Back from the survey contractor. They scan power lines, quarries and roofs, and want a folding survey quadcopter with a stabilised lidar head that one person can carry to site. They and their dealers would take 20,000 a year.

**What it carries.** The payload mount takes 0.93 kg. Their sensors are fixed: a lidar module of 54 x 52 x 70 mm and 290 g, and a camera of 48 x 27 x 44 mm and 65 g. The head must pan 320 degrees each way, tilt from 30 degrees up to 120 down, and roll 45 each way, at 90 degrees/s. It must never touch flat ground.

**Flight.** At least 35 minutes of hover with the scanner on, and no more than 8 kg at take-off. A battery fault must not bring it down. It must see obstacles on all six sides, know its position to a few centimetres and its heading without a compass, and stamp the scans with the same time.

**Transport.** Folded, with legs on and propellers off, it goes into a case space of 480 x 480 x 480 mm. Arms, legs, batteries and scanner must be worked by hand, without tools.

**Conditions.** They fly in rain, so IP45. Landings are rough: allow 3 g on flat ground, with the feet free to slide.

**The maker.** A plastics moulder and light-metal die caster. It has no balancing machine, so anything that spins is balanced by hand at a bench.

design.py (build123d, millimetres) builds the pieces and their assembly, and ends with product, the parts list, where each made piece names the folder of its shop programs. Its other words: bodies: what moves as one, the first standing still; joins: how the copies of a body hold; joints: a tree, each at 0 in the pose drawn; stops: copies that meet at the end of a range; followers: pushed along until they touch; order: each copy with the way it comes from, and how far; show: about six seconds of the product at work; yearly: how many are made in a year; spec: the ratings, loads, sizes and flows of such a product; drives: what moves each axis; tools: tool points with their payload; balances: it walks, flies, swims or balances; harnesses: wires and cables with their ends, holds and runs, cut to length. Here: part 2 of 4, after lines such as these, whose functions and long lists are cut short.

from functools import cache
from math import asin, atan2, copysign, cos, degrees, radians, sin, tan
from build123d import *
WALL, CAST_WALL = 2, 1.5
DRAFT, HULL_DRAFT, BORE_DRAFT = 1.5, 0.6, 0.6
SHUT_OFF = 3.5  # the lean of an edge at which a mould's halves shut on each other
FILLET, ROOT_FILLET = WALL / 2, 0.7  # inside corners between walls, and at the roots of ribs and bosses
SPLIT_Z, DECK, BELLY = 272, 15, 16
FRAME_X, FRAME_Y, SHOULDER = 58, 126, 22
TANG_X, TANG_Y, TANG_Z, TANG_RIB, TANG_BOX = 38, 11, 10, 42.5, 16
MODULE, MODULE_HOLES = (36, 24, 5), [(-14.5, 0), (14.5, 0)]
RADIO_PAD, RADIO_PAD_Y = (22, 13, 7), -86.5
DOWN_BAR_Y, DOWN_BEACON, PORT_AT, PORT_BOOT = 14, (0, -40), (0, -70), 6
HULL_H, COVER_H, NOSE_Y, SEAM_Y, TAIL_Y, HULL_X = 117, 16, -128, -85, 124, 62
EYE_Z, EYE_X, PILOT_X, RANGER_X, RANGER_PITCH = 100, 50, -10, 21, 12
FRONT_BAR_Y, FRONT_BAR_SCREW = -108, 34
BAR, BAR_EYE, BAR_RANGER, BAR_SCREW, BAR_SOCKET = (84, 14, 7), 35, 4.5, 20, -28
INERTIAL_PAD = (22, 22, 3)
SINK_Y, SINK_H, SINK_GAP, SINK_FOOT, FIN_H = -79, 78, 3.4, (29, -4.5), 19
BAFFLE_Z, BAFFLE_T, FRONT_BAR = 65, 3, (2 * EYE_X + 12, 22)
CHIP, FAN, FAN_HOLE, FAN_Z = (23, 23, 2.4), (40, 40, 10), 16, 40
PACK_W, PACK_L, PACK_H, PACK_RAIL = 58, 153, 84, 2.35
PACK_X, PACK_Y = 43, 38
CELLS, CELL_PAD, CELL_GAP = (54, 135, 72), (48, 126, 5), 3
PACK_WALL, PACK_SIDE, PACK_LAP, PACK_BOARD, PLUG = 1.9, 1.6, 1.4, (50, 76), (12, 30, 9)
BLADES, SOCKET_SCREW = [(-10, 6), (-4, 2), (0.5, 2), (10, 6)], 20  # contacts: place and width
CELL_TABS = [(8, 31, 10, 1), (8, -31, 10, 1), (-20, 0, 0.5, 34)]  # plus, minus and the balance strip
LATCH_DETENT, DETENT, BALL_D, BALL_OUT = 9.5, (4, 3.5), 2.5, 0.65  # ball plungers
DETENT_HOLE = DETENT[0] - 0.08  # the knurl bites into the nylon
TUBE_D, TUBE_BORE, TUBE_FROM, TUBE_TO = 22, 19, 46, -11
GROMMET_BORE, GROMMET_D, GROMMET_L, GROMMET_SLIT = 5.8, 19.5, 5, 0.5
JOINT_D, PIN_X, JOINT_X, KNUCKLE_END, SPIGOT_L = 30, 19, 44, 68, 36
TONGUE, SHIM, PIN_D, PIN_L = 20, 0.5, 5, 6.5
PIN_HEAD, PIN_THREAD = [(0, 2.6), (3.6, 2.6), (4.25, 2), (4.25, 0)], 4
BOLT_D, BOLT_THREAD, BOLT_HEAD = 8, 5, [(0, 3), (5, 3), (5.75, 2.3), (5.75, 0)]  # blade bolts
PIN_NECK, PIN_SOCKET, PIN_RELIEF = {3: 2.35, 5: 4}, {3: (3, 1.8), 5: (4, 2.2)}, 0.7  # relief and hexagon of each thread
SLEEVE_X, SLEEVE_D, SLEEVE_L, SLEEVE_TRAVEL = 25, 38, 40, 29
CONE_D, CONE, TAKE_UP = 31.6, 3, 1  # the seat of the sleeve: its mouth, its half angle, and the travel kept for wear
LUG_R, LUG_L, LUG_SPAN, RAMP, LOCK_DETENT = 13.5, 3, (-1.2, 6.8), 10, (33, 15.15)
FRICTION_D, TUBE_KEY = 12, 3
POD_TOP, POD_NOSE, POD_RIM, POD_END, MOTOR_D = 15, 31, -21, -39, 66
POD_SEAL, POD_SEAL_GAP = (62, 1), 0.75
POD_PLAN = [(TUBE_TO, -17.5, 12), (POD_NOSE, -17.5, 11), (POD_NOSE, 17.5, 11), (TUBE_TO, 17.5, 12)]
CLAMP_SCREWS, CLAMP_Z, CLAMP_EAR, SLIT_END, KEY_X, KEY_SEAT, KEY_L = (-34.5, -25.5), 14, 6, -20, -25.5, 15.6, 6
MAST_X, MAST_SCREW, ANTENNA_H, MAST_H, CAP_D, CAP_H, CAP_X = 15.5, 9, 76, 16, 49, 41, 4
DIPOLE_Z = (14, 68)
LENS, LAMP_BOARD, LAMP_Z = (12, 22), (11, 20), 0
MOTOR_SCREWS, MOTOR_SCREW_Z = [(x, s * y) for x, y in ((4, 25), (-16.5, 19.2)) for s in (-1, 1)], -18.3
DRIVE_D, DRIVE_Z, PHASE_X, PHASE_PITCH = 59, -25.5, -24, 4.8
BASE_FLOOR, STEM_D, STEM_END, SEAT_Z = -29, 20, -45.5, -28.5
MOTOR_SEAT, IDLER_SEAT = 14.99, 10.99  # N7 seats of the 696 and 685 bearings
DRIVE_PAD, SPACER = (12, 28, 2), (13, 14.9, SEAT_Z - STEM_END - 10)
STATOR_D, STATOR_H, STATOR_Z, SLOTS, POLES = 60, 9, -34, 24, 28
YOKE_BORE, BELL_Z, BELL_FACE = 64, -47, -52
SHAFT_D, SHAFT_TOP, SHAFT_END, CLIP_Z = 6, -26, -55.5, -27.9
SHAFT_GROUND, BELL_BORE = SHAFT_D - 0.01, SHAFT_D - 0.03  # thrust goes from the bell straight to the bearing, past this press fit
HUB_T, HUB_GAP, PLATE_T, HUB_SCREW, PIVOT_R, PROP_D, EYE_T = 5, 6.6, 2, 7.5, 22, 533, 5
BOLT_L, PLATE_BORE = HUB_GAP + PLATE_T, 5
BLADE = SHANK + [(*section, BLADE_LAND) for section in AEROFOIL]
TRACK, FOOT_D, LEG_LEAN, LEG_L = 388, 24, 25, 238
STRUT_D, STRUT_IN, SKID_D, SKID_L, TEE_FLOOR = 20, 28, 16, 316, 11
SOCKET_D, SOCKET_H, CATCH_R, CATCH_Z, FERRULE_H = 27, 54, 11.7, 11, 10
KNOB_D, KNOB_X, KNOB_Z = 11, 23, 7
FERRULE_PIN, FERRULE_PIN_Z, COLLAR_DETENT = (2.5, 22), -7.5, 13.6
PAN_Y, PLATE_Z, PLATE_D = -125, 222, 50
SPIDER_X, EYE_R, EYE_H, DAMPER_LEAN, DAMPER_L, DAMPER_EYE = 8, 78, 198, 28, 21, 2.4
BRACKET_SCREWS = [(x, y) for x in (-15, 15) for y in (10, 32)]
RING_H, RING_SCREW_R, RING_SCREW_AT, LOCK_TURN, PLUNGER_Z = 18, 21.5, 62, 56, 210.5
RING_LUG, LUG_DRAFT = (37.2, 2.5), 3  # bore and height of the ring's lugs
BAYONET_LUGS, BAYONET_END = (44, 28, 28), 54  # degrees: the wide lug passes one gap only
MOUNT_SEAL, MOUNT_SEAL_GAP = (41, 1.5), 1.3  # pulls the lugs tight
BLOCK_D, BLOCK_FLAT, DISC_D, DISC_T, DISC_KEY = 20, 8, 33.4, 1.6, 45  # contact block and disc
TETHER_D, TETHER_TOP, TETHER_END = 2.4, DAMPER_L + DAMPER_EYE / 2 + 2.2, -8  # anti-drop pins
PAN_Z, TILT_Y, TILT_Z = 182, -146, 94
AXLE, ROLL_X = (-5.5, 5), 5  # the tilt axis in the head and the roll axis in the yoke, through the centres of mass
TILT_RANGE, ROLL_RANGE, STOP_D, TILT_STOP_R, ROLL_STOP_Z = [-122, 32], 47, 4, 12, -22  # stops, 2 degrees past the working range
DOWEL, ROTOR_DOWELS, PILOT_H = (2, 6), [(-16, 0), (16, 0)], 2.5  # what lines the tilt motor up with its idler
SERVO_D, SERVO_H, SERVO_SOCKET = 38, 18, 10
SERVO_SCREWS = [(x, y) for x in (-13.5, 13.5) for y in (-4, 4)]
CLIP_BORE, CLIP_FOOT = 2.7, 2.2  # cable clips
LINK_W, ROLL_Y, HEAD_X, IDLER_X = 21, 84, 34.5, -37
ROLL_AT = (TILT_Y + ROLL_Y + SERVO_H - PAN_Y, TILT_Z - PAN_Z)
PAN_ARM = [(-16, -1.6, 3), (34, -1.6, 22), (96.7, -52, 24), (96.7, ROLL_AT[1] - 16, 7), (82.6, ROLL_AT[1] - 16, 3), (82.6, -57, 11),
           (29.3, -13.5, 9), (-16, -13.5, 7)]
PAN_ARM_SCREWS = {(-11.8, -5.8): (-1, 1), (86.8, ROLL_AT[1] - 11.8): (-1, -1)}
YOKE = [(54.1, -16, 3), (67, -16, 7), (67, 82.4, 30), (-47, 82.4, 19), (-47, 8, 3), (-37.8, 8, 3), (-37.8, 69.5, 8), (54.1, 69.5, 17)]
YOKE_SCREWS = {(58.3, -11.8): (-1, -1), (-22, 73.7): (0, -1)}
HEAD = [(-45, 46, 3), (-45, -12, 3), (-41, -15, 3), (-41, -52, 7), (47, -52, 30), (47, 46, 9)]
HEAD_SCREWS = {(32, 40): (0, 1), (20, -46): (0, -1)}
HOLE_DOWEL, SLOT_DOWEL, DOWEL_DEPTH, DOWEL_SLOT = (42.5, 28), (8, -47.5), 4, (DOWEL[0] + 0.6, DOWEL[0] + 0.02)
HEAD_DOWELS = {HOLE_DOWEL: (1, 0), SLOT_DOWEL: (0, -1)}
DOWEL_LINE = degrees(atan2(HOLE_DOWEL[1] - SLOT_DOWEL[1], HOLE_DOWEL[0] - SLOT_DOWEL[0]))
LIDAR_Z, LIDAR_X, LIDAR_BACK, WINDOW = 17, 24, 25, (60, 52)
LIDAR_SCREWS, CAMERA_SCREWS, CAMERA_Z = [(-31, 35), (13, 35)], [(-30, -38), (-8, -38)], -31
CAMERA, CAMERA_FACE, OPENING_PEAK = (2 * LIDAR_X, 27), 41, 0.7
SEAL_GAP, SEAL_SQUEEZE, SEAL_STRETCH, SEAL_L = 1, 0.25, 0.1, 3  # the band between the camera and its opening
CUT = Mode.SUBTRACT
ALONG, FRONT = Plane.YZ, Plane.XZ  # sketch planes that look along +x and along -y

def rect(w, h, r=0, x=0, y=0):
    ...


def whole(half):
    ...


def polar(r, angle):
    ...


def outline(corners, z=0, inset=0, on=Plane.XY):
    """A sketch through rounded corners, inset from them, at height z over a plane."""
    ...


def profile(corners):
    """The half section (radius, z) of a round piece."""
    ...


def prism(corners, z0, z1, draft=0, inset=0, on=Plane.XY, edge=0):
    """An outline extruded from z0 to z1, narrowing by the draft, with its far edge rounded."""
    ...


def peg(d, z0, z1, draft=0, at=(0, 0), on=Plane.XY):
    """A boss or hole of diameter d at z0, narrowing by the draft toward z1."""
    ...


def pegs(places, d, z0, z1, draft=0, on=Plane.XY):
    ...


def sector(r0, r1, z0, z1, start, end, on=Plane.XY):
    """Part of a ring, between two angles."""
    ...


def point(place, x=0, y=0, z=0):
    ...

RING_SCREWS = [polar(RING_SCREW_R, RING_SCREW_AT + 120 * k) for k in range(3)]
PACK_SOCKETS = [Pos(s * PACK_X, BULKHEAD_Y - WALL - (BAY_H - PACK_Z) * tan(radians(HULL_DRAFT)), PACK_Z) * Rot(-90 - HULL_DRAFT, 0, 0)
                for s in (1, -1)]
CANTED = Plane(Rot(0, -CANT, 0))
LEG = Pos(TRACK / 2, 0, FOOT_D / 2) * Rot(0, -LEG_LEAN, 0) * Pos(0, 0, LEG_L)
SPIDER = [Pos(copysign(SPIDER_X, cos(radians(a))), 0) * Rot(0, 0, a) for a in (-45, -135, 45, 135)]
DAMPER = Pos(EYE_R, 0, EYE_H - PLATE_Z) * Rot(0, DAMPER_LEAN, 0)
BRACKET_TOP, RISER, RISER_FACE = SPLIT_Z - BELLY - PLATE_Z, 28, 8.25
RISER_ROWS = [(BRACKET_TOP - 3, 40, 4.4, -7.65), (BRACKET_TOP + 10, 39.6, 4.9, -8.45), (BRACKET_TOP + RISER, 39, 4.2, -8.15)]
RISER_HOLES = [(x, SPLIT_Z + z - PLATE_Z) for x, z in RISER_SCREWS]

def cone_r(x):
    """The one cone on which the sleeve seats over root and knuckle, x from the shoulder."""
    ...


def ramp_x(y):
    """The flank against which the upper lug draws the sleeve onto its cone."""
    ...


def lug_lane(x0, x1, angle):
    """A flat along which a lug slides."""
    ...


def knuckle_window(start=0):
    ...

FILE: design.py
def make_knuckle():
    r = JOINT_D / 2
    with BuildPart() as knuckle:
        extrude(outline(rect(TONGUE, TONGUE, 6), PIN_X - 7, on=ALONG), JOINT_X - PIN_X + 8, dir=(1, 0, 0))
        ears = [(PIN_X - 6.5, -5, 5), (JOINT_X + 2, -16), (JOINT_X + 2, 16), (PIN_X - 6.5, 5, 5)]
        add(prism(ears, -r, r), mode=Mode.INTERSECT)
        stop = ramp_x(4) + SLEEVE_TRAVEL  # this step keeps the sleeve captive
        seat = [(x, cone_r(x)) for x in (JOINT_X + 1, SLEEVE_X + SLEEVE_L)]
        revolve(outline([(JOINT_X + 0.2, 0), (JOINT_X + 0.2, 12.4), *seat, (KNUCKLE_END, 12.4), (KNUCKLE_END, 0)]), Axis.X)
        add([lug_lane(JOINT_X, stop, angle) for angle in (0, 180)], mode=CUT)
        add([lug_lane(JOINT_X, KNUCKLE_END, angle) for angle in (90, 270)], mode=CUT)  # it goes on by these, before the root
        add(knuckle_window(), mode=CUT)
        add([peg(TUBE_D + 0.2, TUBE_FROM, KNUCKLE_END, on=ALONG), peg(TUBE_D + 1, KNUCKLE_END, KNUCKLE_END - 1, 30, on=ALONG)], mode=CUT)
        add(peg(15, TUBE_FROM, PIN_X + 14, 2, on=ALONG), mode=CUT)
        add(prism(rect(2, TUBE_KEY, 0, TUBE_D / 2 - 0.2), TUBE_FROM, TUBE_FROM + TUBE_KEY - 0.2, on=ALONG))  # clocks the tube
        add(peg(4, -r, r, at=(PIN_X, 0)), mode=CUT)
    return knuckle.part


def lug_channels(more=0):
    """The reliefs in the bore through which the lugs are moulded; the detent ball clicks into the upper one."""
    strip = prism([(LUG_SPAN[0], 9), (LUG_SPAN[1], 9), (LUG_SPAN[1], 20), (LUG_SPAN[0], 20)], LUG_L - 0.5, SLEEVE_L, -SHUT_OFF)
    channel = (strip & peg(CONE_D - 0.15 + more, 0, SLEEVE_L, -BORE_DRAFT)) - lug_wedge(-10, 10, 0)
    return [channel, channel.rotate(Axis.Z, 180)]


def lug_wedge(x0, x1, face):
    """What lies under the ramp, in the sleeve's own axes."""
    return prism([(x0, 0), (x1, 0), *((x, ramp_x(x) - SLEEVE_X) for x in (x1, x0))], -face, -CONE_D / 2 - 0.2, on=FRONT)


def make_lock_sleeve():
    with BuildPart() as sleeve:
        revolve(profile([(CONE_D / 2, 0), (SLEEVE_D / 2, 0), (SLEEVE_D / 2 - 0.1, 2.5), (17.9, 3), (17.55, SLEEVE_L - 4),
                         (17.3, SLEEVE_L), (cone_r(SLEEVE_X + SLEEVE_L), SLEEVE_L)]), Axis.Z)
        ribs = [outline(rect(2.2, 5, 0.6, 17.7), 2), outline(rect(2, 4.2, 0.6, 17.45), SLEEVE_L - 8),
                outline(rect(1.3, 3.4, 0.6, 16.7), SLEEVE_L - 3.5)]
        with PolarLocations(0, 12):
            add(Solid.make_loft([rib.outer_wire() for rib in ribs], ruled=True))
        with PolarLocations(0, 2):  # ramped bayonet lugs
            add(lug_wedge(*LUG_SPAN, LUG_R))
        add(lug_channels(), mode=CUT)
    return sleeve.part


def shoulder_screw(d, length, thread, thread_length, head):
    flats, depth = PIN_SOCKET[thread]
    with BuildPart() as screw:
        r, neck, start, tip = d / 2 - 0.01, PIN_NECK[thread] / 2, -length - PIN_RELIEF, -length - thread_length
        revolve(profile([*head, (r, 0), (r, -length), (neck, -length), (neck, start), (thread / 2, start), (thread / 2, tip),
                         (0, tip)]), Axis.Z)
        with BuildSketch(Plane.XY.offset(head[0][1])):
            RegularPolygon(flats / 2, 6, major_radius=False)
        extrude(amount=-depth, mode=CUT)
    return screw.part


def make_hinge_pin():
    return shoulder_screw(PIN_D, PIN_L, 3, PIN_THREAD, PIN_HEAD)


def make_blade_bolt():
    """Tightened to 3 kN, the shoulder stays seated up to 4 N m; a blade at full speed puts 2.4 N m on it."""
    return shoulder_screw(BOLT_D, BOLT_L, BOLT_THREAD, HUB_T, BOLT_HEAD)


# ---------------------------------------------------------------- arm tip
MAST_SCREWS = [(MAST_X, -MAST_SCREW), (MAST_X, MAST_SCREW)]


def pod_room():
    """The column for the wires, and the dish over the drive board."""
    foot, top = [(x - 0.7 * (x > 0), y, r) for x, y, r in POD_PLAN], [(x + 1.4 * (x < 0), y, r) for x, y, r in POD_PLAN]
    with BuildPart() as room:
        loft([outline(foot, -20, WALL), outline(top, POD_TOP - WALL, WALL + 0.85)], ruled=True)
        fillet(room.faces().sort_by(Axis.Z)[-1].edges(), FILLET)
        revolve(profile([(0, -17), (29.4, -19.5, ROOT_FILLET), (29.9, POD_RIM - 1.2), (0, POD_RIM - 1.2)]), Axis.Z)
    return CANTED.from_local_coords(room.part)


def lens_window(reach=3):
    return prism(rect(LENS[0] + 0.1, LENS[1] + 0.5, 5, 0, LAMP_Z), POD_NOSE - 6, POD_NOSE + reach, on=ALONG)


def make_motor_pod():
    r, screws = MOTOR_D / 2, [(x, CLAMP_Z) for x in CLAMP_SCREWS]
    with BuildPart() as pod:
        add(prism(POD_PLAN, -19, POD_TOP, DRAFT, on=CANTED, edge=1.5))
        rim = POD_RIM + POD_SEAL_GAP
        dish = [(0, -15), (r + 0.1, -17.8, 1.2), (r, rim), (31.1, rim), (30.9, POD_RIM - 1.2), (0, POD_RIM - 1.2)]
        add(CANTED.from_local_coords(Solid.revolve(profile(dish), 360, Axis.Z)))
        fillet(pod.edges(Select.NEW), ROOT_FILLET)
        add(peg(27.6, POD_END, -3, on=ALONG))
        fillet(pod.edges(Select.NEW), FILLET)
        for x in CLAMP_SCREWS:
            add(peg(30, x - 3, x + 3, on=ALONG))
        for s in (-1, 1):
            add(pegs(screws, 7.4, 0, s * CLAMP_EAR, 2, FRONT))
            add(prism([(-21.5, -12), (-8, -12), (-8, -18), (-25, -18)], 0, s * 1.5, on=FRONT))
        add(peg(5.4, TUBE_D / 2, KEY_SEAT, 2, (KEY_X, 0), FRONT))  # a screw here keys the pod to its tube
        add(pod_room(), mode=CUT)
        add(pegs(MOTOR_SCREWS, 8.2, -18, DRIVE_Z + 1.6, 7.5, CANTED))
        add([peg(TUBE_D, POD_END, TUBE_TO, on=ALONG), peg(TUBE_D + 1, POD_END, POD_END + 1, 30, on=ALONG),
             peg(TUBE_BORE - 1, TUBE_TO, 0, 1, on=ALONG)], mode=CUT)
        add(prism(rect(1.2, 12, 0, 0, CLAMP_Z), POD_END, SLIT_END, on=ALONG), mode=CUT)  # clamp slit
        add(pegs(screws, 2.4, 0, CLAMP_EAR, on=FRONT) + pegs(screws, 1.8, 0, -CLAMP_EAR - 3, on=FRONT) + pegs(screws, 4.8, CLAMP_EAR, 15,
                                                                                                              on=FRONT), mode=CUT)
        add(peg(1.8, 9, KEY_SEAT, at=(KEY_X, 0), on=FRONT), mode=CUT)
        add(pegs(MOTOR_SCREWS, 3.2, MOTOR_SCREW_Z, DRIVE_Z, -3.6, CANTED) + pegs(MOTOR_SCREWS, 6, MOTOR_SCREW_Z, -16, -5, CANTED), mode=CUT)
        add(pegs(MAST_SCREWS, 2.4, POD_TOP, POD_TOP - 2.5, -4,
                 CANTED) + [peg(9, POD_TOP, POD_TOP - 2.5, -4, (MAST_X, 0), CANTED)], mode=CUT)
        add(lens_window(), mode=CUT)
    return pod.part


def make_lamp_lens():
    with BuildPart() as lens:
        add(prism(rect(LENS[0] + 2, LENS[1] + 4, 6), 0, 1.5, 8, edge=0.9))
        add(prism(rect(*LENS, 5), 0, -3, 1))
        add(prism(rect(*LENS, 5), -3, 0, 1, 1.2), mode=CUT)
    return lens.part


def antenna_body(inset=0):
    rows = [(0, 27, 30, 9.5, 0), (12, 23, 27, 9, 1.85), (ANTENNA_H - inset, 16, 20, 6, 4.7)]  # height, length, width, corner, shift outward
    return Solid.make_loft([outline(rect(l, w, r, x), z, inset).outer_wire() for z, l, w, r, x in rows], ruled=True)


def make_antenna_housing():
    screws = [(0, -MAST_SCREW), (0, MAST_SCREW)]
    with BuildPart() as housing:
        add(antenna_body())
        fillet(housing.faces().sort_by(Axis.Z)[-1].edges(), 2)
        ribs = [prism(rect(4.4, 12, 2.1, 0, s * (MAST_SCREW + 3.8)), 0, ANTENNA_H, -BORE_DRAFT) for s in (-1, 1)]
        add(antenna_body(1.5).cut(*ribs), mode=CUT)
        add(pegs(screws, 1.8, 0, 5.4), mode=CUT)
    return housing.part


def make_antenna_mast():
    r, screws = CAP_D / 2, [(0, -MAST_SCREW), (0, MAST_SCREW)]
    with BuildPart() as mast:
        dish = [(0, MAST_H - 2.5), (r - 0.06, MAST_H - 2.5, 1.5), (r, MAST_H), (r - 1.7, MAST_H), (r - 1.95, MAST_H + 2),
                (r - 3.2, MAST_H + 2), (r - 3.3, MAST_H - 0.5, ROOT_FILLET), (0, MAST_H - 0.5)]
        revolve(Pos(CAP_X, 0) * profile(dish), Axis((CAP_X, 0, 0), (0, 0, 1)))
        add(peg(24.8, 0, MAST_H - 1, -DRAFT))
        fillet(mast.edges(Select.NEW), FILLET)
        revolve(profile([(0, 0), (4.5, 0), (4.5, WALL), (10.7, WALL, FILLET), (11.1, MAST_H), (0, MAST_H)]), Axis.Z, mode=CUT)
        add(pegs(screws, 5, 1, 6.5, 1))
        add(pegs(screws, 1.8, 0, 6.5), mode=CUT)
    return mast.part


def make_antenna_cap():
    r = CAP_D / 2
    with BuildPart() as cap:
        revolve(profile([(r, 0), (r - 4.5, CAP_H, 4), (0, CAP_H), (0, CAP_H - 1.6), (r - 5.95, CAP_H - 1.6, 2.4), (r - 1.6, 0)]), Axis.Z)
    return cap.part


# ---------------------------------------------------------------- motor and propeller
PHASE_SLOT = rect(6, 2 * PHASE_PITCH + 6.4, 2.9, PHASE_X)
PHASE_HOLES, PHASE_BORE = [(PHASE_X, k * PHASE_PITCH) for k in (-1, 0, 1)], 1.6


def make_motor_base(stock=0):
    """With stock, the casting before it is turned and tapped. The bore takes two 696 bearings."""
    r, floor, end = MOTOR_D / 2, BASE_FLOOR + WALL, STEM_END
    seat, stem = MOTOR_SEAT / 2, STEM_D / 2 - 0.02
    turned = [(6.5, SEAT_Z), (seat, SEAT_Z), (seat, end + 0.3), (seat + 0.3, end), (stem - 0.4, end), (stem, end + 0.4), (stem, STATOR_Z),
              (11.5, STATOR_Z)]
    cast = [(6.5, SEAT_Z - stock), (seat - stock - 0.4, SEAT_Z - stock), (seat - stock + 0.1, end), (stem + stock - 0.1, end),
            (stem + stock + 0.2, STATOR_Z - stock), (11.5, STATOR_Z - stock)]
    with BuildPart() as base:
        revolve(profile([(6.6, floor), *(cast if stock else turned), (11.7, BASE_FLOOR, 0.8), (r - 0.25, BASE_FLOOR, 1), (r, POD_RIM),
                         (31.2, POD_RIM), (30.9, floor, 0.8)]), Axis.Z)
        add(pegs(MOTOR_SCREWS, 7, floor - 1, DRIVE_Z, 3) + pegs(MOTOR_SCREWS, 7, floor - 1, BASE_FLOOR - 1.6, 3))
        add(prism(PHASE_SLOT, floor, BASE_FLOOR, 3), mode=CUT)
        clip_way = rect(14, 11.6, 3, 6)  # way in for the shaft clip, open to the bore so that it leaves no thin lip
        add(prism(clip_way, floor, CLIP_Z - 0.1, 3), mode=CUT)
        add(prism(clip_way, floor, SEAT_Z - 0.2, 3) & peg(MOTOR_SEAT + 0.6, floor, SEAT_Z - 1, 3), mode=CUT)
        if not stock:
            add(pegs(MOTOR_SCREWS, 3, DRIVE_Z, BASE_FLOOR - 2), mode=CUT)
    return base.part


def bell_windows():
    """Cooling windows between the spokes."""
    window = prism([(14, -3.2, 1.5), (27, -8.4, 2.5), (27, 8.4, 2.5), (14, 3.2, 1.5)], BELL_Z, BELL_FACE, 3)
    return [window.rotate(Axis.Z, 45 * k + 22.5) for k in range(8)]


def make_motor_bell(stock=0):
    """With stock, the casting before it is turned and tapped."""
    r, spigot, top = MOTOR_D / 2 + 0.2, YOKE_BORE / 2 - 0.03 + stock, STEM_END + stock
    with BuildPart() as bell:
        revolve(profile([(0, top), (4.2, top), (4.3, STEM_END - 1), (11, STEM_END - 1), (11.3, BELL_Z - 1.3, 0.6),
                         (30.2, BELL_Z - 0.6, 0.6), (30.4, BELL_Z + 2.5), (spigot, BELL_Z + 2.5),
                         (spigot, BELL_Z + stock), (r, BELL_Z + stock), (r - 0.1, BELL_Z - 3, 1.2), (12, BELL_FACE + 1), (11.5, BELL_FACE),
                         (0, BELL_FACE)]), Axis.Z)
        add(bell_windows(), mode=CUT)
        if not stock:
            add([peg(BELL_BORE, top, BELL_FACE), *pegs([(0, -HUB_SCREW), (0, HUB_SCREW)], 3, top, BELL_FACE)], mode=CUT)
    return bell.part


def make_motor_shaft():
    with BuildPart() as shaft:
        add(peg(SHAFT_GROUND, SHAFT_END, SHAFT_TOP))
        chamfer(shaft.edges().filter_by(GeomType.CIRCLE), 0.3)
        revolve(profile(rect(2, 0.75, 0, 3.5, CLIP_Z + 0.325)), Axis.Z, mode=CUT)  # groove for a DIN 6799 clip, size 5
    return shaft.part


def ring(bore, d, height):
    with BuildPart() as part:
        with BuildSketch():
            Circle(d / 2)
            Circle(bore / 2, mode=CUT)
        extrude(amount=height)
    return part.part


def make_bearing_spacer():
    return ring(*SPACER)


def make_cable_grommet():
    """Goes onto the finished harness from the side; the slit shuts when it is pressed into its bore."""
    with BuildPart() as grommet:
        add(ring(GROMMET_BORE, GROMMET_D, GROMMET_L))
        extrude(outline(rect(GROMMET_SLIT, GROMMET_D, 0, 0, GROMMET_D / 2)), GROMMET_L, mode=CUT)
    return grommet.part


def make_phase_grommet():
    """Plugs the slot in the motor base, and grips each of the three leads."""
    with BuildPart() as grommet:
        add([prism(PHASE_SLOT, 0, 1, 3, -0.8), prism(PHASE_SLOT, 0, -WALL - 0.5, 3, -0.15)])
        add(pegs(PHASE_HOLES, PHASE_BORE, 1, -WALL - 0.5), mode=CUT)
    return grommet.part


def make_drive_pad():
    """Drawn at its free thickness: the board squeezes it by a quarter."""
    return slab(*DRIVE_PAD, 2)


HUB_PLAN = whole([(4, -12.5, 6), (PIVOT_R + 8, -6.5, 6), (PIVOT_R + 8, 6.5, 6), (4, 12.5, 6)])
PIVOTS, HUB_SCREWS = [(-PIVOT_R, 0), (PIVOT_R, 0)], [(0, -HUB_SCREW), (0, HUB_SCREW)]


def make_propeller_hub(holes=True):
    with BuildPart() as hub:
        add(prism(HUB_PLAN, 0, HUB_T, 3))
        add(prism(rect(10, 23, 4.9), HUB_T - 1, HUB_T + HUB_GAP, 3))
        add(peg(5.5, 0, HUB_T + HUB_GAP, 2), mode=CUT)
        if holes:
            add([peg(SHAFT_D, 0, HUB_T + HUB_GAP), *pegs(HUB_SCREWS, 3.2, 0, HUB_T + HUB_GAP)], mode=CUT)
            add(pegs(PIVOTS, BOLT_THREAD, 0, HUB_T), mode=CUT)
    return hub.part


def make_hub_plate():
    with BuildPart() as plate:
        extrude(outline(HUB_PLAN), PLATE_T)
        add([*pegs(PIVOTS, BOLT_D + 0.05, 0, PLATE_T), peg(PLATE_BORE, 0, PLATE_T), *pegs(HUB_SCREWS, 3.2, 0, PLATE_T)], mode=CUT)
    return plate.part


def blade_line(section, hand, face):
    """Points from the leading to the trailing edge: face 1 is the upper side, -1 the lower, 0 the camber line."""
    r, chord, pitch, thick, rise, land = section
    camber = 0.04 * chord * min(pitch / 9, 1)
    shape = [(0, 0), (0.04, 0.48), (0.14, 0.85), (0.32, 1), (0.55, 0.82), (0.8, 0.42), (1, 0)]
    points = []
    for s, t in shape:
        ahead = (0.5 - 0.14 * min(pitch / 9, 1) - s) * chord
        y, z = polar(ahead, pitch)
        points.append(Vector(r - PIVOT_R, hand * y, rise + z + camber * 4 * s * (1 - s) + face * (land + (thick - land) * t) / 2))
    return points


def blade_curve(section, hand, face):
    return Edge.make_spline(blade_line(section, hand, face), parameters=[0, 0.09, 0.21, 0.39, 0.6, 0.82, 1])


@cache
def blade(hand):
    sections = []
    for section in BLADE:
        upper, lower = blade_curve(section, hand, 1), blade_curve(section, hand, -1)
        sections.append(Face(Wire([upper, Edge.make_line(upper @ 1, lower @ 1), lower, Edge.make_line(lower @ 0, upper @ 0)])))
    with BuildPart() as part:
        loft(sections)
        revolve(profile([(0, -EYE_T / 2), (8.4, -EYE_T / 2), (8.5, 0), (8.4, EYE_T / 2), (0, EYE_T / 2)]), Axis.Z)
        Hole(BOLT_D / 2 + 0.1)
    return part.part


def make_blade_ccw():
    return blade(1)


def make_blade_cw():
    with BuildPart() as part:
        add(blade(1))
        mirror(about=Plane.XZ, mode=Mode.REPLACE)
    return part.part


# ---------------------------------------------------------------- legs
def catch_grooves():
    """The two bayonet grooves of a leg socket."""
    z0, z1 = CATCH_Z - 0.05, CATCH_Z + 3.3
    groove = sector(CATCH_R, 15, z0, z1, 0, 90) + prism(rect(3, 3.05, 0, CATCH_R + 1.5, -1.525), z0,
                                                        z1) + prism(rect(16, 3, 0, 0, CATCH_R + 1.5), -1, z1)
    return [groove, groove.rotate(Axis.Z, 180)]


def detent_slot():
    """The collar's ball drops in here when the leg is locked."""
    return prism(rect(2, 2.05, 0, SOCKET_D / 2 + 0.2), KNOB_Z + 2, 0, -BORE_DRAFT)

def make_leg_socket():
    r = SOCKET_D / 2
    level = Plane(LEG.inverse() * Pos(0, 0, SPLIT_Z) * FRONT.location)
    lip = TANG_RIB - 1.5
    tang = [(TANG_X, -12), (lip, -12), (lip, -TANG_Z), (FRAME_X + 0.3, -TANG_Z), (FRAME_X + 0.3, -16), (84, -26), (69, TANG_Z),
            (lip, TANG_Z), (lip, 12), (TANG_X, 12)]
    with BuildPart() as socket:
        for s in (-1, 1):
            add(prism(tang, 0, s * TANG_Y, 0.6, on=level))
            for pocket in (rect(7.5, 14, 1.5, 44.8),
                           [(51, -7, 1.5), (61, -7, 1), (61, -14, 1.5), (73, -18.7, 1.5), (66, 7, 1.5), (51, 7, 1.5)]):
                add(prism(pocket, s * TANG_Y, s * 1.6, 1, on=level), mode=CUT)
        revolve(profile([(0, 0), (r - 0.5, 0), (r, 0.5), (r, CATCH_Z + 3.4), (r + 1, CATCH_Z + 3.4), (r + 1, CATCH_Z + 8),
                         (r, SOCKET_H + 3, 7), (0, SOCKET_H + 3)]), Axis.Z)
        bore = STRUT_D / 2 + 0.1
        revolve(profile([(0, 0), (bore + 0.4, 0), (bore, 0.7), (bore, STRUT_IN + 0.5), (bore - 0.4, SOCKET_H, 4), (0, SOCKET_H)]),
                Axis.Z, mode=CUT)
        add(catch_grooves(), mode=CUT)
        add(prism(rect(40, 4.2), 0, 3), mode=CUT)  # notches that clock the leg
        add(detent_slot(), mode=CUT)
    return socket.part


def ferrule_notch():
    """Sits on the strut's cross pin, which sets the ferrule's height and angle for gluing."""
    r = FERRULE_PIN[0] / 2 + 0.02
    flank = [(r + (FERRULE_PIN_Z - z) * tan(radians(SHUT_OFF)), z, corner) for z, corner in ((-FERRULE_H - 1, 0), (FERRULE_PIN_Z + r, 1.2))]
    return prism(whole(flank), -SOCKET_D, SOCKET_D, on=FRONT)


def make_leg_ferrule():
    with BuildPart() as ferrule:
        add(peg(SOCKET_D - 0.2, 0, -FERRULE_H, 0.6))
        add(peg(SOCKET_D - 0.2, 0, 2.6, 2) & prism(rect(40, 4), 0, 2.6, 2))
        add([peg(STRUT_D + 0.06, -FERRULE_H, 3, -BORE_DRAFT), ferrule_notch()], mode=CUT)
        add(prism(rect(40, 2 * CATCH_R), 3, -FERRULE_H, 0.6), mode=Mode.INTERSECT)  # flats that pass the collar's lugs
    return ferrule.part


COLLAR_FLOOR = -FERRULE_H - 1.2


def collar_windows(more=0):
    """The reliefs, and the notches in the floor, through which the lugs are moulded."""
    reach = (CATCH_Z, COLLAR_FLOOR - 2.5)
    return [prism(rect(7, 6, 0, s * SOCKET_D / 2), *reach, -SHUT_OFF) & peg(SOCKET_D + 0.8 + more, *reach, -BORE_DRAFT) for s in (-1, 1)]


def make_leg_collar():
    bore, top, end = SOCKET_D / 2 + 0.05, CATCH_Z + 3, COLLAR_FLOOR - 2.5
    with BuildPart() as collar:
        revolve(profile([(bore + 0.26, top), (bore + 2.3, top), (bore + 2, COLLAR_FLOOR), (bore + 1.6, end), (STRUT_D / 2 + 0.2, end),
                         (STRUT_D / 2 + 0.2, COLLAR_FLOOR), (bore, COLLAR_FLOOR)]), Axis.Z)
        add(peg(KNOB_D, bore + 0.6, KNOB_X, DRAFT, (0, KNOB_Z), ALONG))  # thumb knob, which holds the detent
        fillet(collar.faces().sort_by(Axis.X)[-1].edges(), 1.2)
        add([prism(rect(2, 6, 0, s * (CATCH_R + 1.35)), CATCH_Z, top) for s in (-1, 1)])  # bayonet lugs
        add([*collar_windows(), peg(DETENT_HOLE, bore - 1, KNOB_X, at=(0, KNOB_Z), on=ALONG)], mode=CUT)
        add(peg(6, KNOB_X, COLLAR_DETENT + DETENT[1], DRAFT, (0, KNOB_Z), ALONG), mode=CUT)
    return collar.part


def make_skid_tee():
    with BuildPart() as tee:
        revolve(outline([(-25, 0), (-25, -9.6), (-15, -10.6), (15, -10.6), (25, -9.6), (25, 0)], on=ALONG), Axis.Y)
        revolve(profile([(0, -2), (9.5, -2), (12.6, 6, 6), (12, 38), (0, 38)]), Axis.Z)
        fillet(tee.edges(Select.NEW), FILLET)
        add(prism([(-23, 8), (23, 8), (11, 27), (-11, 27)], -1.5, 1.5, on=ALONG))
        fillet(tee.edges(Select.NEW), ROOT_FILLET)
        add([peg(SKID_D + 0.2, -25, 25, on=FRONT), peg(STRUT_D + 0.2, 5.5, 38) - peg(2 * TEE_FLOOR, -25, 25, on=FRONT),
             peg(STRUT_D + 1, 38, 37, 30)], mode=CUT)
        add(prism(rect(TUBE_KEY, STRUT_D + 1), TEE_FLOOR - 1, TEE_FLOOR + TUBE_KEY - 0.2))  # clocks the strut
    return tee.part


def make_skid_cap():
    r = FOOT_D / 2
    with BuildPart() as cap:
        revolve(profile([(0, 4), (r, 4, 3.5), (r, -12, 3), (9.3, -18), (SKID_D / 2, -18), (SKID_D / 2 - 0.2, -17), (SKID_D / 2 - 0.2, 0),
                         (0, 0)]), Axis.Z)
    return cap.part


# ---------------------------------------------------------------- damped mount
def spoke(path, width):
    """A drafted bar along x through stations (x, underside, depth)."""
    sections = [outline(whole([(width / 2, z, 0), (width / 2 - h * tan(radians(DRAFT)), z + h, 0)]), x, on=ALONG) for x, z, h in path]
    return Solid.make_loft([s.outer_wire() for s in sections], ruled=True)


def into_eye(lift):
    """The last stations of a spoke, which run into the eye that lies lift along the damper."""
    return [(*point(DAMPER, x, 0, lift - DAMPER_EYE / 2)[::2], DAMPER_EYE / cos(radians(DAMPER_LEAN))) for x in (-9, -3)]


def spoke_line(path, lift):
    """The underside of a spoke and its eye, seen from the side."""
    return [station[:2] for station in path[:-1]] + [point(DAMPER, 9.5, 0, lift - DAMPER_EYE / 2)[::2]]


BRACKET_PLAN = whole([(20, -5, 2), (27, 10, 4), (27, 22, 4), (19, 37, 4)])
PLATE_SPOKE = [(8, 0, 3.5), (18, 0, 5.2), (32, 0, 5.2), (46, -1, 5.2), *into_eye(0)]
FRONT_SPOKE = [(9, BRACKET_TOP + 13, 8), (56, 14, 6), *into_eye(DAMPER_L)]
REAR_SPOKE = [(20, BRACKET_TOP - 3, 3), (26, BRACKET_TOP - 5.5, 5.5), (33, BRACKET_TOP - 5.5, 5.5), (37, BRACKET_TOP - 7, 6.5), (58, 13, 6),
              *into_eye(DAMPER_L)]
CROSS_BAR = point(SPIDER[0], *FRONT_SPOKE[1][:1], 0, FRONT_SPOKE[1][1] + 2)


def make_damper_bracket(holes=True):
    top = BRACKET_TOP
    with BuildPart() as bracket:
        add(prism(BRACKET_PLAN, top - 3, top, 3))
        loft([outline(rect(w, t, 1, 0, y + t / 2), z) for z, w, t, y in RISER_ROWS], ruled=True)
        for place, path in zip(SPIDER, (FRONT_SPOKE, FRONT_SPOKE, REAR_SPOKE, REAR_SPOKE)):
            with Locations(place):
                add(spoke(path, 5))
        with Locations((0, CROSS_BAR[1])):
            add(spoke([(s * CROSS_BAR[0], CROSS_BAR[2], 3) for s in (-1, 1)], 4))
        add(prism(rect(19, 28, 4, 0, 17), top, top - 3, 3), mode=CUT)
        with Locations([place * DAMPER * Pos(0, 0, DAMPER_L) for place in SPIDER]):
            add(peg(16, -DAMPER_EYE / 2, DAMPER_EYE / 2, DAMPER_LEAN + 2))
            if holes:
                add(peg(7, -3, 3), mode=CUT)
        add(pegs(BRACKET_SCREWS, 3.6, top, top - 3, 2), mode=CUT)
        if holes:
            add(pegs(RISER_HOLES, 3.2, 3, RISER_FACE, on=FRONT), mode=CUT)
    return bracket.part


def block_spigot(play=0, draft=0):
    """The flatted spigot that centres and clocks the contact block in the plate."""
    return peg(BLOCK_D + 2 * play, 0, 3, draft) & prism(rect(30, 30, 0, 0, 15 - BLOCK_FLAT - play), 0, 3, draft)


def make_damper_plate(holes=True):
    with BuildPart() as plate:
        add(peg(PLATE_D, 0, 3, 3))
        with Locations(SPIDER):
            add(spoke(PLATE_SPOKE, 6))
        with Locations([place * DAMPER for place in SPIDER]):
            add(peg(16, -DAMPER_EYE / 2, DAMPER_EYE / 2, DAMPER_LEAN + 2))
            if holes:
                add(peg(7, -3, 3), mode=CUT)
        add([block_spigot(0.05, -3), *pegs(RING_SCREWS, 3.1, 3, 0, 2), *pegs(RING_SCREWS, 5.4, 3, 6, -3)], mode=CUT)
    return plate.part


def make_damper():
    neck = DAMPER_EYE / 2
    half = [(2, -neck - 2.2), (3.4, -neck - 2.2), (5.4, -neck - 1.2), (5.4, -neck), (3.5, -neck), (3.5, neck), (5.5, neck),
            (5.5, neck + 1.2), (4.4, neck + 2.4), (6.4, 8.5, 4)]
    with BuildPart() as damper:
        revolve(profile(half + [(c[0], DAMPER_L - c[1], *c[2:]) for c in reversed(half)]), Axis.Z)
    return damper.part


def make_tether_pin():
    """Hangs free in the lower half of a damper; its head and its retainer are wider than the eyes."""
    top, r = TETHER_TOP, TETHER_D / 2
    with BuildPart() as pin:
        revolve(profile([(0, top + 1.2), (5, top + 1.2, 0.8), (5, top), (2.05, top), (2.05, top - 4.6), (r, top - 6), (r, TETHER_END),
                         (0, TETHER_END)]), Axis.Z)
    return pin.part


def make_lock_ring(holes=True):
    with BuildPart() as part:
        revolve(profile([(21, 0), (23.4, 0), (23.1, RING_H), (21.5, RING_H)]), Axis.Z)
        bore, height = RING_LUG
        ledge = peg(44, 0, height) - peg(bore, 0, height, -LUG_DRAFT)
        lead_in = prism([(-1, height - 1), (4, height), (-1, height)], 15, 25, on=ALONG)
        for k, passing in enumerate(BAYONET_LUGS, -1):  # ramped bayonet lugs; the screw bosses stop the turn
            span = RING_SCREW_AT if passing == BAYONET_LUGS[0] else 116 - passing
            lug = (ledge & prism([(0, 0), polar(bore, 0), polar(bore, span)], 0, height, LUG_DRAFT)) - lead_in
            add(lug.rotate(Axis.Z, 120 * k))
        add(pegs(RING_SCREWS, 5.6, 0, RING_H, 1))
        add(prism(rect(9, 5, 1.5, 0, -23.6), 0, RING_H - 6, DRAFT))  # pad for the release plunger
        if holes:
            add(pegs(RING_SCREWS, 2.5, RING_H, RING_H - 7), mode=CUT)
            add(peg(4, 19, 28, at=(0, PLUNGER_Z - PLATE_Z + RING_H), on=FRONT), mode=CUT)
    return part.part


# ---------------------------------------------------------------- gimbal
NECK_TOP, NECK_LUG = 14, PLATE_Z - RING_H + 2.5 - PAN_Z - SERVO_H


def make_pan_housing(holes=True):
    """z = 0 is the seat of the pan motor."""
    shoulder, ledge, seal = NECK_LUG - 2.8, NECK_LUG - 2.5 - MOUNT_SEAL_GAP, MOUNT_SEAL[0] / 2
    with BuildPart() as housing:
        revolve(profile([(0, 0), (19.8, 0, 0.5), (20.3, 1 - SERVO_H), (22, 1 - SERVO_H), (22, ledge), (seal, ledge), (seal, shoulder),
                         (18.5, shoulder), (18.35, NECK_TOP - 0.4), (18.1, NECK_TOP), (DISC_D / 2 + 0.1, NECK_TOP), (16.55, WALL),
                         (0, WALL)]), Axis.Z)
        for k, width in enumerate(BAYONET_LUGS):
            add(sector(18, 20.8, NECK_LUG, NECK_LUG + 2.5, 120 * k + BAYONET_END - width, 120 * k + BAYONET_END))
        with PolarLocations(DISC_D / 2 - 0.5, 4, DISC_KEY):  # ribs carry the contact disc, and one of them keys it
            add(prism(rect(2.6, 3, 0.5), NECK_TOP - DISC_T, 1, -DRAFT))
        add(prism(rect(2, 2, 0.4, DISC_D / 2 - 0.3), NECK_TOP - DISC_T, NECK_TOP, DRAFT).rotate(Axis.Z, DISC_KEY))
        ramp = prism([(17.5, NECK_TOP), (18.5, NECK_TOP - 2.2), (19, NECK_TOP)], -8, 8, on=FRONT)  # lifts the plunger's pin
        add([ramp.rotate(Axis.Z, LOCK_TURN - 90), prism(rect(10, 21, 4, 0, 5), WALL, 0, 3)], mode=CUT)
        add(pegs(SERVO_SCREWS, 2.9, WALL, 0, 2), mode=CUT)
        if holes:
            add(peg(2.1, 15, 20, at=(0, PLUNGER_Z - PAN_Z - SERVO_H), on=FRONT), mode=CUT)
    return housing.part


LINK_RIM, LINK_COVER = CAST_WALL + 0.3, 1.2


def link_room(corners, on, reach=0):
    return prism(corners, LINK_W / 2 + reach, CAST_WALL - LINK_W / 2, DRAFT, LINK_RIM - reach * tan(radians(DRAFT)), on, edge=0.8)


def link_beam(corners, on):
    return [prism(corners, 0, LINK_W / 2, DRAFT, on=on), prism(corners, 0, -LINK_W / 2, DRAFT, on=on, edge=2)]


def wall_bosses(screws, d, z0, z1, on):
    """Bosses that run into the wall; screws tells the way to the wall from each place."""
    return [prism(rect(d + 8 * abs(i), d + 8 * abs(j), d / 2 - 0.1, x + 4 * i, y + 4 * j), z0, z1, -1, on=on)
            for (x, y), (i, j) in screws.items()]


def link_hollow(corners, screws, on):
    return link_room(corners, on).cut(*wall_bosses(screws, 5, LINK_W / 2 - LINK_COVER, -LINK_W / 2, on))


def seat_disc(d, front, back, on):
    """A disc across the parting, whose back is drafted both ways and lies at its given height under the screws."""
    slope = copysign(tan(radians(BORE_DRAFT)), back - front)
    ridge = back + slope * SERVO_SCREWS[-1][0]
    roof = [(-d, front), (d, front), (d, ridge - slope * d), (0, ridge), (-d, ridge - slope * d)]
    return on.from_local_coords(peg(d, front, 2 * back - front) & prism(roof, -d, d, on=FRONT))


def link_cover(corners, screws):
    with BuildPart() as cover:
        add(prism(corners, -LINK_COVER, 0, DRAFT, LINK_RIM + 0.1))
        add(pegs(screws, 2.3, 0, -LINK_COVER), mode=CUT)
    return cover.part


ROLL_SEAT = Plane((0, *ROLL_AT), x_dir=(1, 0, 0), z_dir=(0, -1, 0))


def make_pan_arm(holes=True):
    """z = 0 is the face of the pan motor's rotor."""
    with BuildPart() as arm:
        add(link_beam(PAN_ARM, ALONG))
        add([seat_disc(42, 0, -WALL, Plane.XY), seat_disc(43.4, SERVO_H - 1, -WALL, ROLL_SEAT)])
        reach = (-(ROLL_STOP_Z + STOP_D / 2) * cos(radians(ROLL_RANGE)) - STOP_D / 2) / sin(radians(ROLL_RANGE))
        for s in (-1, 1):  # the yoke's lugs meet the ends of this bar
            add(peg(STOP_D, s * reach, 0, -1, (ROLL_AT[0] - SERVO_H + 3.5, ROLL_AT[1] + ROLL_STOP_Z), ALONG))
        add(peg(39.4, 0, SERVO_H - 1, -2, on=ROLL_SEAT), mode=CUT)
        add(link_hollow(PAN_ARM, PAN_ARM_SCREWS, ALONG), mode=CUT)
        add([peg(9, 0, -4, 3), *pegs(SERVO_SCREWS, 2.9, 0, -3, 2)], mode=CUT)
        add([prism(rect(10, 21, 4, 0, 5), 0, -4, 3, on=ROLL_SEAT), *pegs(SERVO_SCREWS, 2.9, 0, -3, 2, ROLL_SEAT)], mode=CUT)
        if holes:
            add(pegs(PAN_ARM_SCREWS, 2, LINK_W / 2, LINK_W / 2 - 7.2, on=ALONG), mode=CUT)
    return arm.part


def make_pan_arm_cover():
    return link_cover(PAN_ARM, PAN_ARM_SCREWS)


YOKE_SEATS = [Plane((ROLL_X, ROLL_Y, 0), x_dir=(0, 0, 1), z_dir=(0, -1, 0)),
              Plane((HEAD_X + SERVO_H, 0, 0), x_dir=(0, 0, 1), z_dir=(1, 0, 0))]
IDLER_END = IDLER_X - 10.5


def make_roll_yoke(holes=True):
    """About the tilt axis, in the middle of the head's width. The idler seat takes a 685 bearing."""
    with BuildPart() as yoke:
        add(link_beam(YOKE, Plane.XY))
        add([seat_disc(42, 0, WALL, seat) for seat in YOKE_SEATS])
        lugs = [rect(5, 8, 1, ROLL_X + s * 25, ROLL_Y + 1.5) for s in (-1, 1)] + [rect(4, 6, 0.6, IDLER_X, TILT_STOP_R)]
        add([prism(lug, s * STOP_D / 2, 0, -DRAFT) for lug in lugs for s in (-1, 1)])  # roll and tilt stops
        add(link_hollow(YOKE_ROOM, YOKE_SCREWS, Plane.XY), mode=CUT)
        add(seat_disc(30, IDLER_END, IDLER_X - 0.7, Plane((0, 0, 0), x_dir=(0, 0, 1), z_dir=(1, 0, 0))))
        add(peg(26.5, IDLER_END, IDLER_X - 2.5, 3, on=ALONG) - peg(15, IDLER_END, IDLER_X, -3, on=ALONG), mode=CUT)
        if holes:
            add([peg(IDLER_SEAT, IDLER_END, IDLER_X - 1.5, on=ALONG), peg(9.5, IDLER_END, IDLER_X, on=ALONG)], mode=CUT)
            for seat in YOKE_SEATS:
                add([peg(9.5, 0, 4, on=seat), *pegs(SERVO_SCREWS, 2.7, 0, 3, on=seat)], mode=CUT)
            add(pegs(YOKE_SCREWS, 2, LINK_W / 2, LINK_W / 2 - 7.2), mode=CUT)
            add(pegs(ROTOR_DOWELS, DOWEL[0], 0, 3, on=YOKE_SEATS[1]), mode=CUT)
        else:  # a cored hole for the idler, and stock on the tilt motor's seat
            add(peg(8.5, IDLER_END, IDLER_X - 2.5, 3, on=ALONG), mode=CUT)
            add(seat_disc(42, 1, -0.4, YOKE_SEATS[1]))
    return yoke.part


YOKE_ROOM = [(x, 15.5 if x < 0 and y < 20 else y, r) for x, y, r in YOKE]


def make_yoke_cover():
    return link_cover(YOKE_ROOM, YOKE_SCREWS)


def make_idler_cap():
    with BuildPart() as cap:
        revolve(profile([(0, 1.6), (14.5, 1.3, 0.8), (14.6, 0), (13.2, 0), (13.05, -2), (12, -2), (11.9, 0.1), (0, 0.3)]), Axis.Z)
    return cap.part


def head_room(side):
    return prism(HEAD, 0, side * (HEAD_X - CAST_WALL), DRAFT, CAST_WALL, ALONG, edge=0.5)


def half_opening(side, z, w, h, r):
    return [(0, z - h / 2 - OPENING_PEAK), (side * w / 2, z - h / 2, r), (side * w / 2, z + h / 2, r), (0, z + h / 2 + OPENING_PEAK)]


def camera_opening(side):
    return half_opening(side, CAMERA_Z, *(size + 2 * SEAL_GAP for size in CAMERA), 3 + SEAL_GAP)


def head_openings(side):
    window = half_opening(side, LIDAR_Z, WINDOW[0] - 5, WINDOW[1] - 5, 3)
    return [prism(window, 41.6, 50, on=FRONT), prism(camera_opening(side), 37, 50, on=FRONT)]


def make_camera_seal():
    """A band round the camera, drawn at its free size: the shells squeeze it as they close. z = 0 is the camera's face."""
    with BuildPart() as seal:
        with BuildSketch():
            add(outline(camera_opening(1) + camera_opening(-1)[2:0:-1], inset=-SEAL_SQUEEZE))
            add(outline(rect(*CAMERA, 3, 0, CAMERA_Z), inset=SEAL_STRETCH), mode=CUT)
        extrude(amount=-SEAL_L)
    return seal.part


def head_half(side, boss):
    """What both head shells have: the box, the openings for window and camera, and the pads for lidar and camera."""
    with BuildPart() as shell:
        add(prism(HEAD, 0, side * HEAD_X, DRAFT, on=ALONG, edge=2))
        for z in range(-24, 31, 6):  # cooling fins at the back
            add(prism(rect(4.6, 2.6, 1.1, HEAD[-1][0] + 0.2, z), 0, side * 26, 1, on=ALONG))
        bosses = wall_bosses(HEAD_SCREWS, boss, 0, side * HEAD_X, ALONG) + wall_bosses(HEAD_DOWELS, 5, 0, side * HEAD_X, ALONG)
        add(head_room(side).cut(*bosses), mode=CUT)
        add(pegs(LIDAR_SCREWS + CAMERA_SCREWS, 6, side * LIDAR_X, side * (HEAD_X - 1), -2, ALONG))
        add(pegs(LIDAR_SCREWS + CAMERA_SCREWS, 3.3, side * LIDAR_X, side * HEAD_X, 1.5, ALONG), mode=CUT)
        add(head_openings(side), mode=CUT)
    return shell.part


TILT_SEAT = Plane((HEAD_X, *AXLE), x_dir=(0, 0, -1), z_dir=(1, 0, 0))


def make_head_shell_left(holes=True):
    """Without holes, the casting, with stock on the floor and the pilot of the motor's seat."""
    with BuildPart() as shell:
        add(head_half(1, 5.2))
        add(peg(43.6, -1, SERVO_H - 6, DRAFT, on=TILT_SEAT))
        add([peg(39.2, PILOT_H, SERVO_H, -2, on=TILT_SEAT), peg(SERVO_D - 0.8, PILOT_H, 0.3, 2, on=TILT_SEAT)], mode=CUT)
        add([prism(rect(10, 21, 4, 0, 5), 1, -CAST_WALL, 3, on=TILT_SEAT), *pegs(SERVO_SCREWS, 3, 1, -CAST_WALL, 2, TILT_SEAT)], mode=CUT)
        if holes:
            add(peg(SERVO_D + 0.02, 0, PILOT_H, on=TILT_SEAT), mode=CUT)
            add(pegs(HEAD_SCREWS, 2.5, 0, 8, on=ALONG) + pegs(HEAD_DOWELS, DOWEL[0], 0, DOWEL_DEPTH, on=ALONG), mode=CUT)
    return shell.part


def make_head_shell_right(holes=True):
    with BuildPart() as shell:
        add(head_half(-1, 8))
        add([peg(7, IDLER_X, 1 - HEAD_X, -3, AXLE, ALONG), peg(7, 1 - HEAD_X, 3 - HEAD_X, 3, AXLE, ALONG)])
        clear = degrees(asin(STOP_D / TILT_STOP_R))
        stops = [polar(TILT_STOP_R, end + copysign(clear, end)) for end in TILT_RANGE]
        add(pegs(stops, STOP_D, -HEAD_X, IDLER_X, 1, ALONG.shift_origin((0, *AXLE))))  # tilt stops
        add(pegs(HEAD_SCREWS, 5, -WALL, -HEAD_X, -1, ALONG) + pegs(HEAD_SCREWS, 2.9, 0, -WALL, 2, ALONG), mode=CUT)
        if holes:
            add([peg(3, IDLER_X, 4 - HEAD_X, at=AXLE, on=ALONG), peg(DOWEL[0], 0, -DOWEL_DEPTH, at=HOLE_DOWEL, on=ALONG)], mode=CUT)
            with BuildSketch(ALONG), Locations(SLOT_DOWEL):  # one dowel locates; the other, in a slot toward it, only clocks
                SlotOverall(*DOWEL_SLOT, rotation=DOWEL_LINE)
            extrude(amount=-DOWEL_DEPTH, mode=CUT)
    return shell.part


# ---------------------------------------------------------------- bought parts
def make_screw(d, length, head, height, style):
    """style: "button" has a hexagon socket; "pan" and "tapping" have a cross recess."""
    r, tip = d / 2, (0.8 * d, 0.1 * d) if style == "tapping" else (0.12 * d, 0.38 * d)
    dome = [(0.5, 0.15), (0.44, 0.5), (0.22, 1)] if style == "button" else [(0.5, 0.5), (0.32, 1)]
    crest = [(x * head, z * height) for x, z in dome]
    with BuildPart() as screw:
        revolve(profile([(0, -length), (tip[1], -length), (r, tip[0] - length), (r, 0), (head / 2, 0), *crest, (0, height)]), Axis.Z)
        with BuildSketch(Plane.XY.offset(height)):
            if style == "button":
                RegularPolygon(0.31 * d, 6, major_radius=False)
            else:
                Rectangle(d, d / 4)
                Rectangle(d / 4, d)
        extrude(amount=-0.55 * height, mode=CUT)
    return screw.part


def make_insert(d, length=4):
    with BuildPart() as insert:
        add(peg(d + 1, 0, -length))
        Hole(d / 2)
    return insert.part


def make_o_ring(bore, cord):
    with BuildPart() as seal:
        Torus((bore + cord) / 2, cord / 2)
    return seal.part


def make_shaft_clip():
    with BuildPart() as clip:
        add(ring(5, 11, 0.7))
        extrude(outline([(0, -2.05), (2.5, -2.05), (6, -2.4), (6, 2.4), (2.5, 2.05), (0, 2.05)]), 0.7, mode=CUT)
    return clip.part


def make_arm_tube(arm):
    length = arm["length"] + TUBE_TO - TUBE_FROM
    with BuildPart() as tube:
        add(ring(TUBE_BORE, TUBE_D, length))
        add(peg(2.3, 0, -TUBE_D, at=(0, length + KEY_X - TUBE_TO), on=ALONG), mode=CUT)
        for angle in (arm["lean"], 180 - arm["lean"]):  # notches for the key of the left and of the right knuckle
            add(prism(rect(6, TUBE_KEY + 0.04, 0, TUBE_D / 2), 0, TUBE_KEY).rotate(Axis.Z, angle), mode=CUT)
    return tube.part


def make_strut():
    with BuildPart() as strut:
        add(ring(STRUT_D - 3, STRUT_D, LEG_L + STRUT_IN - TEE_FLOOR))
        extrude(outline(rect(TUBE_KEY + 0.04, STRUT_D + 1)), TUBE_KEY, mode=CUT)  # notches for the tee's key
        add(peg(FERRULE_PIN[0] - 0.02, -STRUT_D, STRUT_D, at=(0, LEG_L - TEE_FLOOR + FERRULE_PIN_Z), on=FRONT), mode=CUT)
    return strut.part


def make_dowel(d, length):
    with BuildPart() as dowel:
        add(peg(d, 0, length))
        chamfer(dowel.edges().filter_by(GeomType.CIRCLE), 0.2)
    return dowel.part


def make_stator():
    with BuildPart() as stator:
        with BuildSketch():
            Circle(STATOR_D / 2)
            Circle(STATOR_D / 2 - 1.2, mode=CUT)
            with PolarLocations(STATOR_D / 2, SLOTS, 180 / SLOTS):
                Rectangle(5, 1.6, mode=CUT)
            with PolarLocations(23.5, SLOTS):
                Rectangle(11.6, 2.6)
            Circle(19)
            Circle(STEM_D / 2, mode=CUT)
            with PolarLocations(14.3, 8):
                Circle(2.4, mode=CUT)
        extrude(amount=-STATOR_H)
    return stator.part


def make_winding():
    with BuildPart() as winding:
        coil = prism(rect(4.9, STATOR_H + 5, 2.2, 0, -STATOR_H / 2), 19.6, 28.4, on=ALONG) - prism(rect(2.6, STATOR_H, 0, 0, -STATOR_H / 2),
                                                                                                   19, 29, on=ALONG)
        with PolarLocations(0, SLOTS):
            add(coil)
        revolve(profile(rect(2, 1.4, 0, 19.4, 1.1)), Axis.Z)
    return winding.part


def make_magnet_ring():
    with BuildPart() as rotor:
        add(ring(YOKE_BORE, MOTOR_D + 0.4, 15.5))
        with BuildSketch(Plane.XY.offset(3.5)):
            with PolarLocations(31.35, POLES):
                Rectangle(1.9, 5.4)
        extrude(amount=STATOR_H + 1)
    return rotor.part


def slab(w, h, t, r=0):
    with BuildPart() as part:
        extrude(outline(rect(w, h, r)), t)
    return part.part


def make_chip_pad():
    """Drawn at its free thickness: the board's screws squeeze it by a fifth."""
    return slab(CHIP[0], CHIP[1], 1.25 * (SINK_GAP - CHIP[2]), 2)


def make_radio_pad():
    """Leads the radio's heat up through the deck into the heat sink. Drawn at its free thickness, 1 mm more than its gap."""
    return slab(*RADIO_PAD, 1)


def make_inertial_pad():
    return slab(*INERTIAL_PAD, 2)


def make_cell_stack():
    """Twelve pouch cells lying flat in a wrap, with two power tabs and a balance strip; z = 0 is the board."""
    with BuildPart() as stack:
        extrude(outline(rect(CELLS[0], CELLS[2], 3), -CELL_GAP), -CELLS[1])
        add([prism(rect(2, 0.5, 0, s * CELLS[0] / 2, CELLS[2] * k / 12), -CELL_GAP, -CELL_GAP - CELLS[1]) for k in range(-5, 6)
             for s in (-1, 1)], mode=CUT)
        add([prism(rect(w, h, 0, x, y), 0, -CELL_GAP) for x, y, w, h in CELL_TABS])
    return stack.part


def make_detent_body():
    with BuildPart() as body:
        add(peg(DETENT[0], 0, -DETENT[1]))
        add(peg(BALL_D + 0.04, 0, 0.5 - DETENT[1]), mode=CUT)
    return body.part


def make_detent_ball():
    with BuildPart() as ball:
        with Locations((0, 0, BALL_OUT - BALL_D / 2)):
            Sphere(BALL_D / 2)
    return ball.part


def make_link_antenna():
    """A printed dipole whose edges lie between the ribs of the housing."""
    foot, taper = MAST_SCREW - 2.25, tan(radians(BORE_DRAFT))
    with BuildPart() as strip:
        extrude(outline(whole([(foot - z * taper, z, 0) for z in DIPOLE_Z]), -0.4, on=ALONG), 0.8, dir=(1, 0, 0))
    return strip.part


def make_positioning_antenna():
    with BuildPart() as antenna:
        revolve(profile([(0, 0), (19, 0), (19, 1.6), (15, 1.6), (14, 34, 2), (0, 34)]), Axis.Z)
    return antenna.part


def make_sensor_bar():
    with BuildPart() as bar:
        extrude(outline(rect(*BAR[:2], 3)), -BAR[2])
        add(pegs([(-BAR_EYE, 0), (BAR_EYE, 0)], 8, 0, 6) + pegs([(-BAR_RANGER, 0), (BAR_RANGER, 0)], 5.5, 0, 2.8))
        add(pegs([(-BAR_SCREW, 0), (BAR_SCREW, 0)], 2, 0, -5), mode=CUT)
        extrude(outline(rect(7.2, 3, 0, BAR_SOCKET), -BAR[2]), 2.6, mode=CUT)
    return bar.part


def make_front_sensor_bar():
    reach = FRONT_BAR_Y - NOSE_Y
    with BuildPart() as bar:
        extrude(outline(rect(*FRONT_BAR, 4)), -BAR[2])
        add(pegs([(-EYE_X, 0), (EYE_X, 0)], 9, 0, reach - 3) + pegs([(RANGER_X, s * RANGER_PITCH / 2) for s in (-1, 1)], 8.5, 0, reach + 1))
        add(pegs([(-FRONT_BAR_SCREW, 0), (FRONT_BAR_SCREW, 0)], 2.4, 0, -BAR[2]), mode=CUT)
        extrude(outline(rect(7.2, 3, 0, 11), -BAR[2]), 2.6, mode=CUT)
        extrude(outline(rect(13, 10, 2, PILOT_X)), -BAR[2], mode=CUT)
    return bar.part


def make_pilot_camera():
    with BuildPart() as camera:
        extrude(outline(rect(20, 20, 2)), 14)
        revolve(profile([(0, 14), (9, 14), (9, 22.4), (5, 24, 8), (0, 24.2)]), Axis.Z)
        extrude(outline(rect(7.2, 3)), 2.6, mode=CUT)
    return camera.part


def make_module(aerials, ways):
    """A shielded radio module with U.FL sockets and a data socket."""
    with BuildPart() as module:
        extrude(outline(rect(*MODULE[:2], 2)), 1.6)
        extrude(outline(rect(23, MODULE[1] - 2, 1)), MODULE[2])
        add(pegs(aerials, 2, MODULE[2], MODULE[2] + 1))
        add(pegs(MODULE_HOLES, 2.5, 0, 1.6), mode=CUT)
        extrude(outline(rect(ways + 1.2, 3), MODULE[2]), -2.6, mode=CUT)
    return module.part


def make_fan():
    with BuildPart() as fan:
        extrude(outline(rect(*FAN[:2], 3)), FAN[2])
        add([peg(37, 1.5, FAN[2])] + [sector(9, 18.5, 0, 1.5, a + 5, a + 85) for a in range(0, 360, 90)], mode=CUT)
        add(peg(17, 1, FAN[2] - 0.5))
        with Locations([Rot(0, 0, 360 * k / 7) * Pos(12.5, 0, 5.6) * Rot(40, 0, 0) for k in range(7)]):
            Box(10, 9, 0.8)
        with GridLocations(2 * FAN_HOLE, 2 * FAN_HOLE, 2, 2):
            Hole(1.4)
    return fan.part


def make_battery_plug():
    with BuildPart() as plug:
        extrude(outline(rect(*PLUG[:2], 1)), PLUG[2])
        for y, w in BLADES:
            extrude(outline(rect(1.05, w + 0.6, 0, 0, y), 2), PLUG[2], mode=CUT)
    return plug.part


def make_battery_socket():
    nose = PACK_Y - PACK_L / 2 - PACK_SOCKETS[0].position.Y - 0.17
    with BuildPart() as socket:
        extrude(outline(rect(16, 2 * SOCKET_SCREW + 8, 2)), -5)
        add([prism(rect(*PLUG[:2], 1), 0, nose), prism(rect(16, 20, 1, 0, -8), -5, -17)])
        for y, w in BLADES:
            extrude(outline(rect(1, w, 0, 0, -y), nose), 6)
        add(pegs([(0, -SOCKET_SCREW), (0, SOCKET_SCREW)], 2.5, 0, -5), mode=CUT)
    return socket.part


def make_cable_clip():
    """The bundle runs along z and is pressed in through the slit; the foot is toward -x."""
    with BuildPart() as clip:
        with BuildSketch():
            add(outline([(-CLIP_FOOT, -2.6), (2.1, -2.1, 1.8), (2.1, 2.1, 1.8), (-CLIP_FOOT, 2.6)]))
            Circle(CLIP_BORE / 2, mode=CUT)
            add(outline(rect(3, 0.6, 0, 1.5)), mode=CUT)
        extrude(amount=GROMMET_L)
    return clip.part


def make_gimbal_port():
    with BuildPart() as port:
        revolve(profile([(0, -4), (6, -4), (6, 0), (8, 0), (7.6, 1.5), (3.55, 1.5), (3.55, -2.5), (0, -2.5)]), Axis.Z)
    return port.part


def make_payload_plug():
    with BuildPart() as plug:
        revolve(profile([(0, -2.4), (3.5, -2.4), (3.5, 1.5), (4.8, 1.5), (4.8, 4), (2.8, PORT_BOOT), (0, PORT_BOOT)]), Axis.Z)
    return plug.part

def make_contact_block():
    """The pins stand in four rows, further apart than the bayonet turns, so none wipes over another's pad."""
    with BuildPart() as block:
        add([peg(30, 0, -6.5), block_spigot()])
        add(pegs([polar(r, 90 * k) for r in (7, 10, 13) for k in range(4)], 1.5, -6.5, PAN_Z + SERVO_H + NECK_TOP - PLATE_Z))
    return block.part


def make_contact_disc():
    with BuildPart() as disc:
        add(peg(DISC_D, 0, -DISC_T))
        add(prism(rect(3, 2.1, 0, DISC_D / 2), 0, -DISC_T).rotate(Axis.Z, DISC_KEY), mode=CUT)
    return disc.part
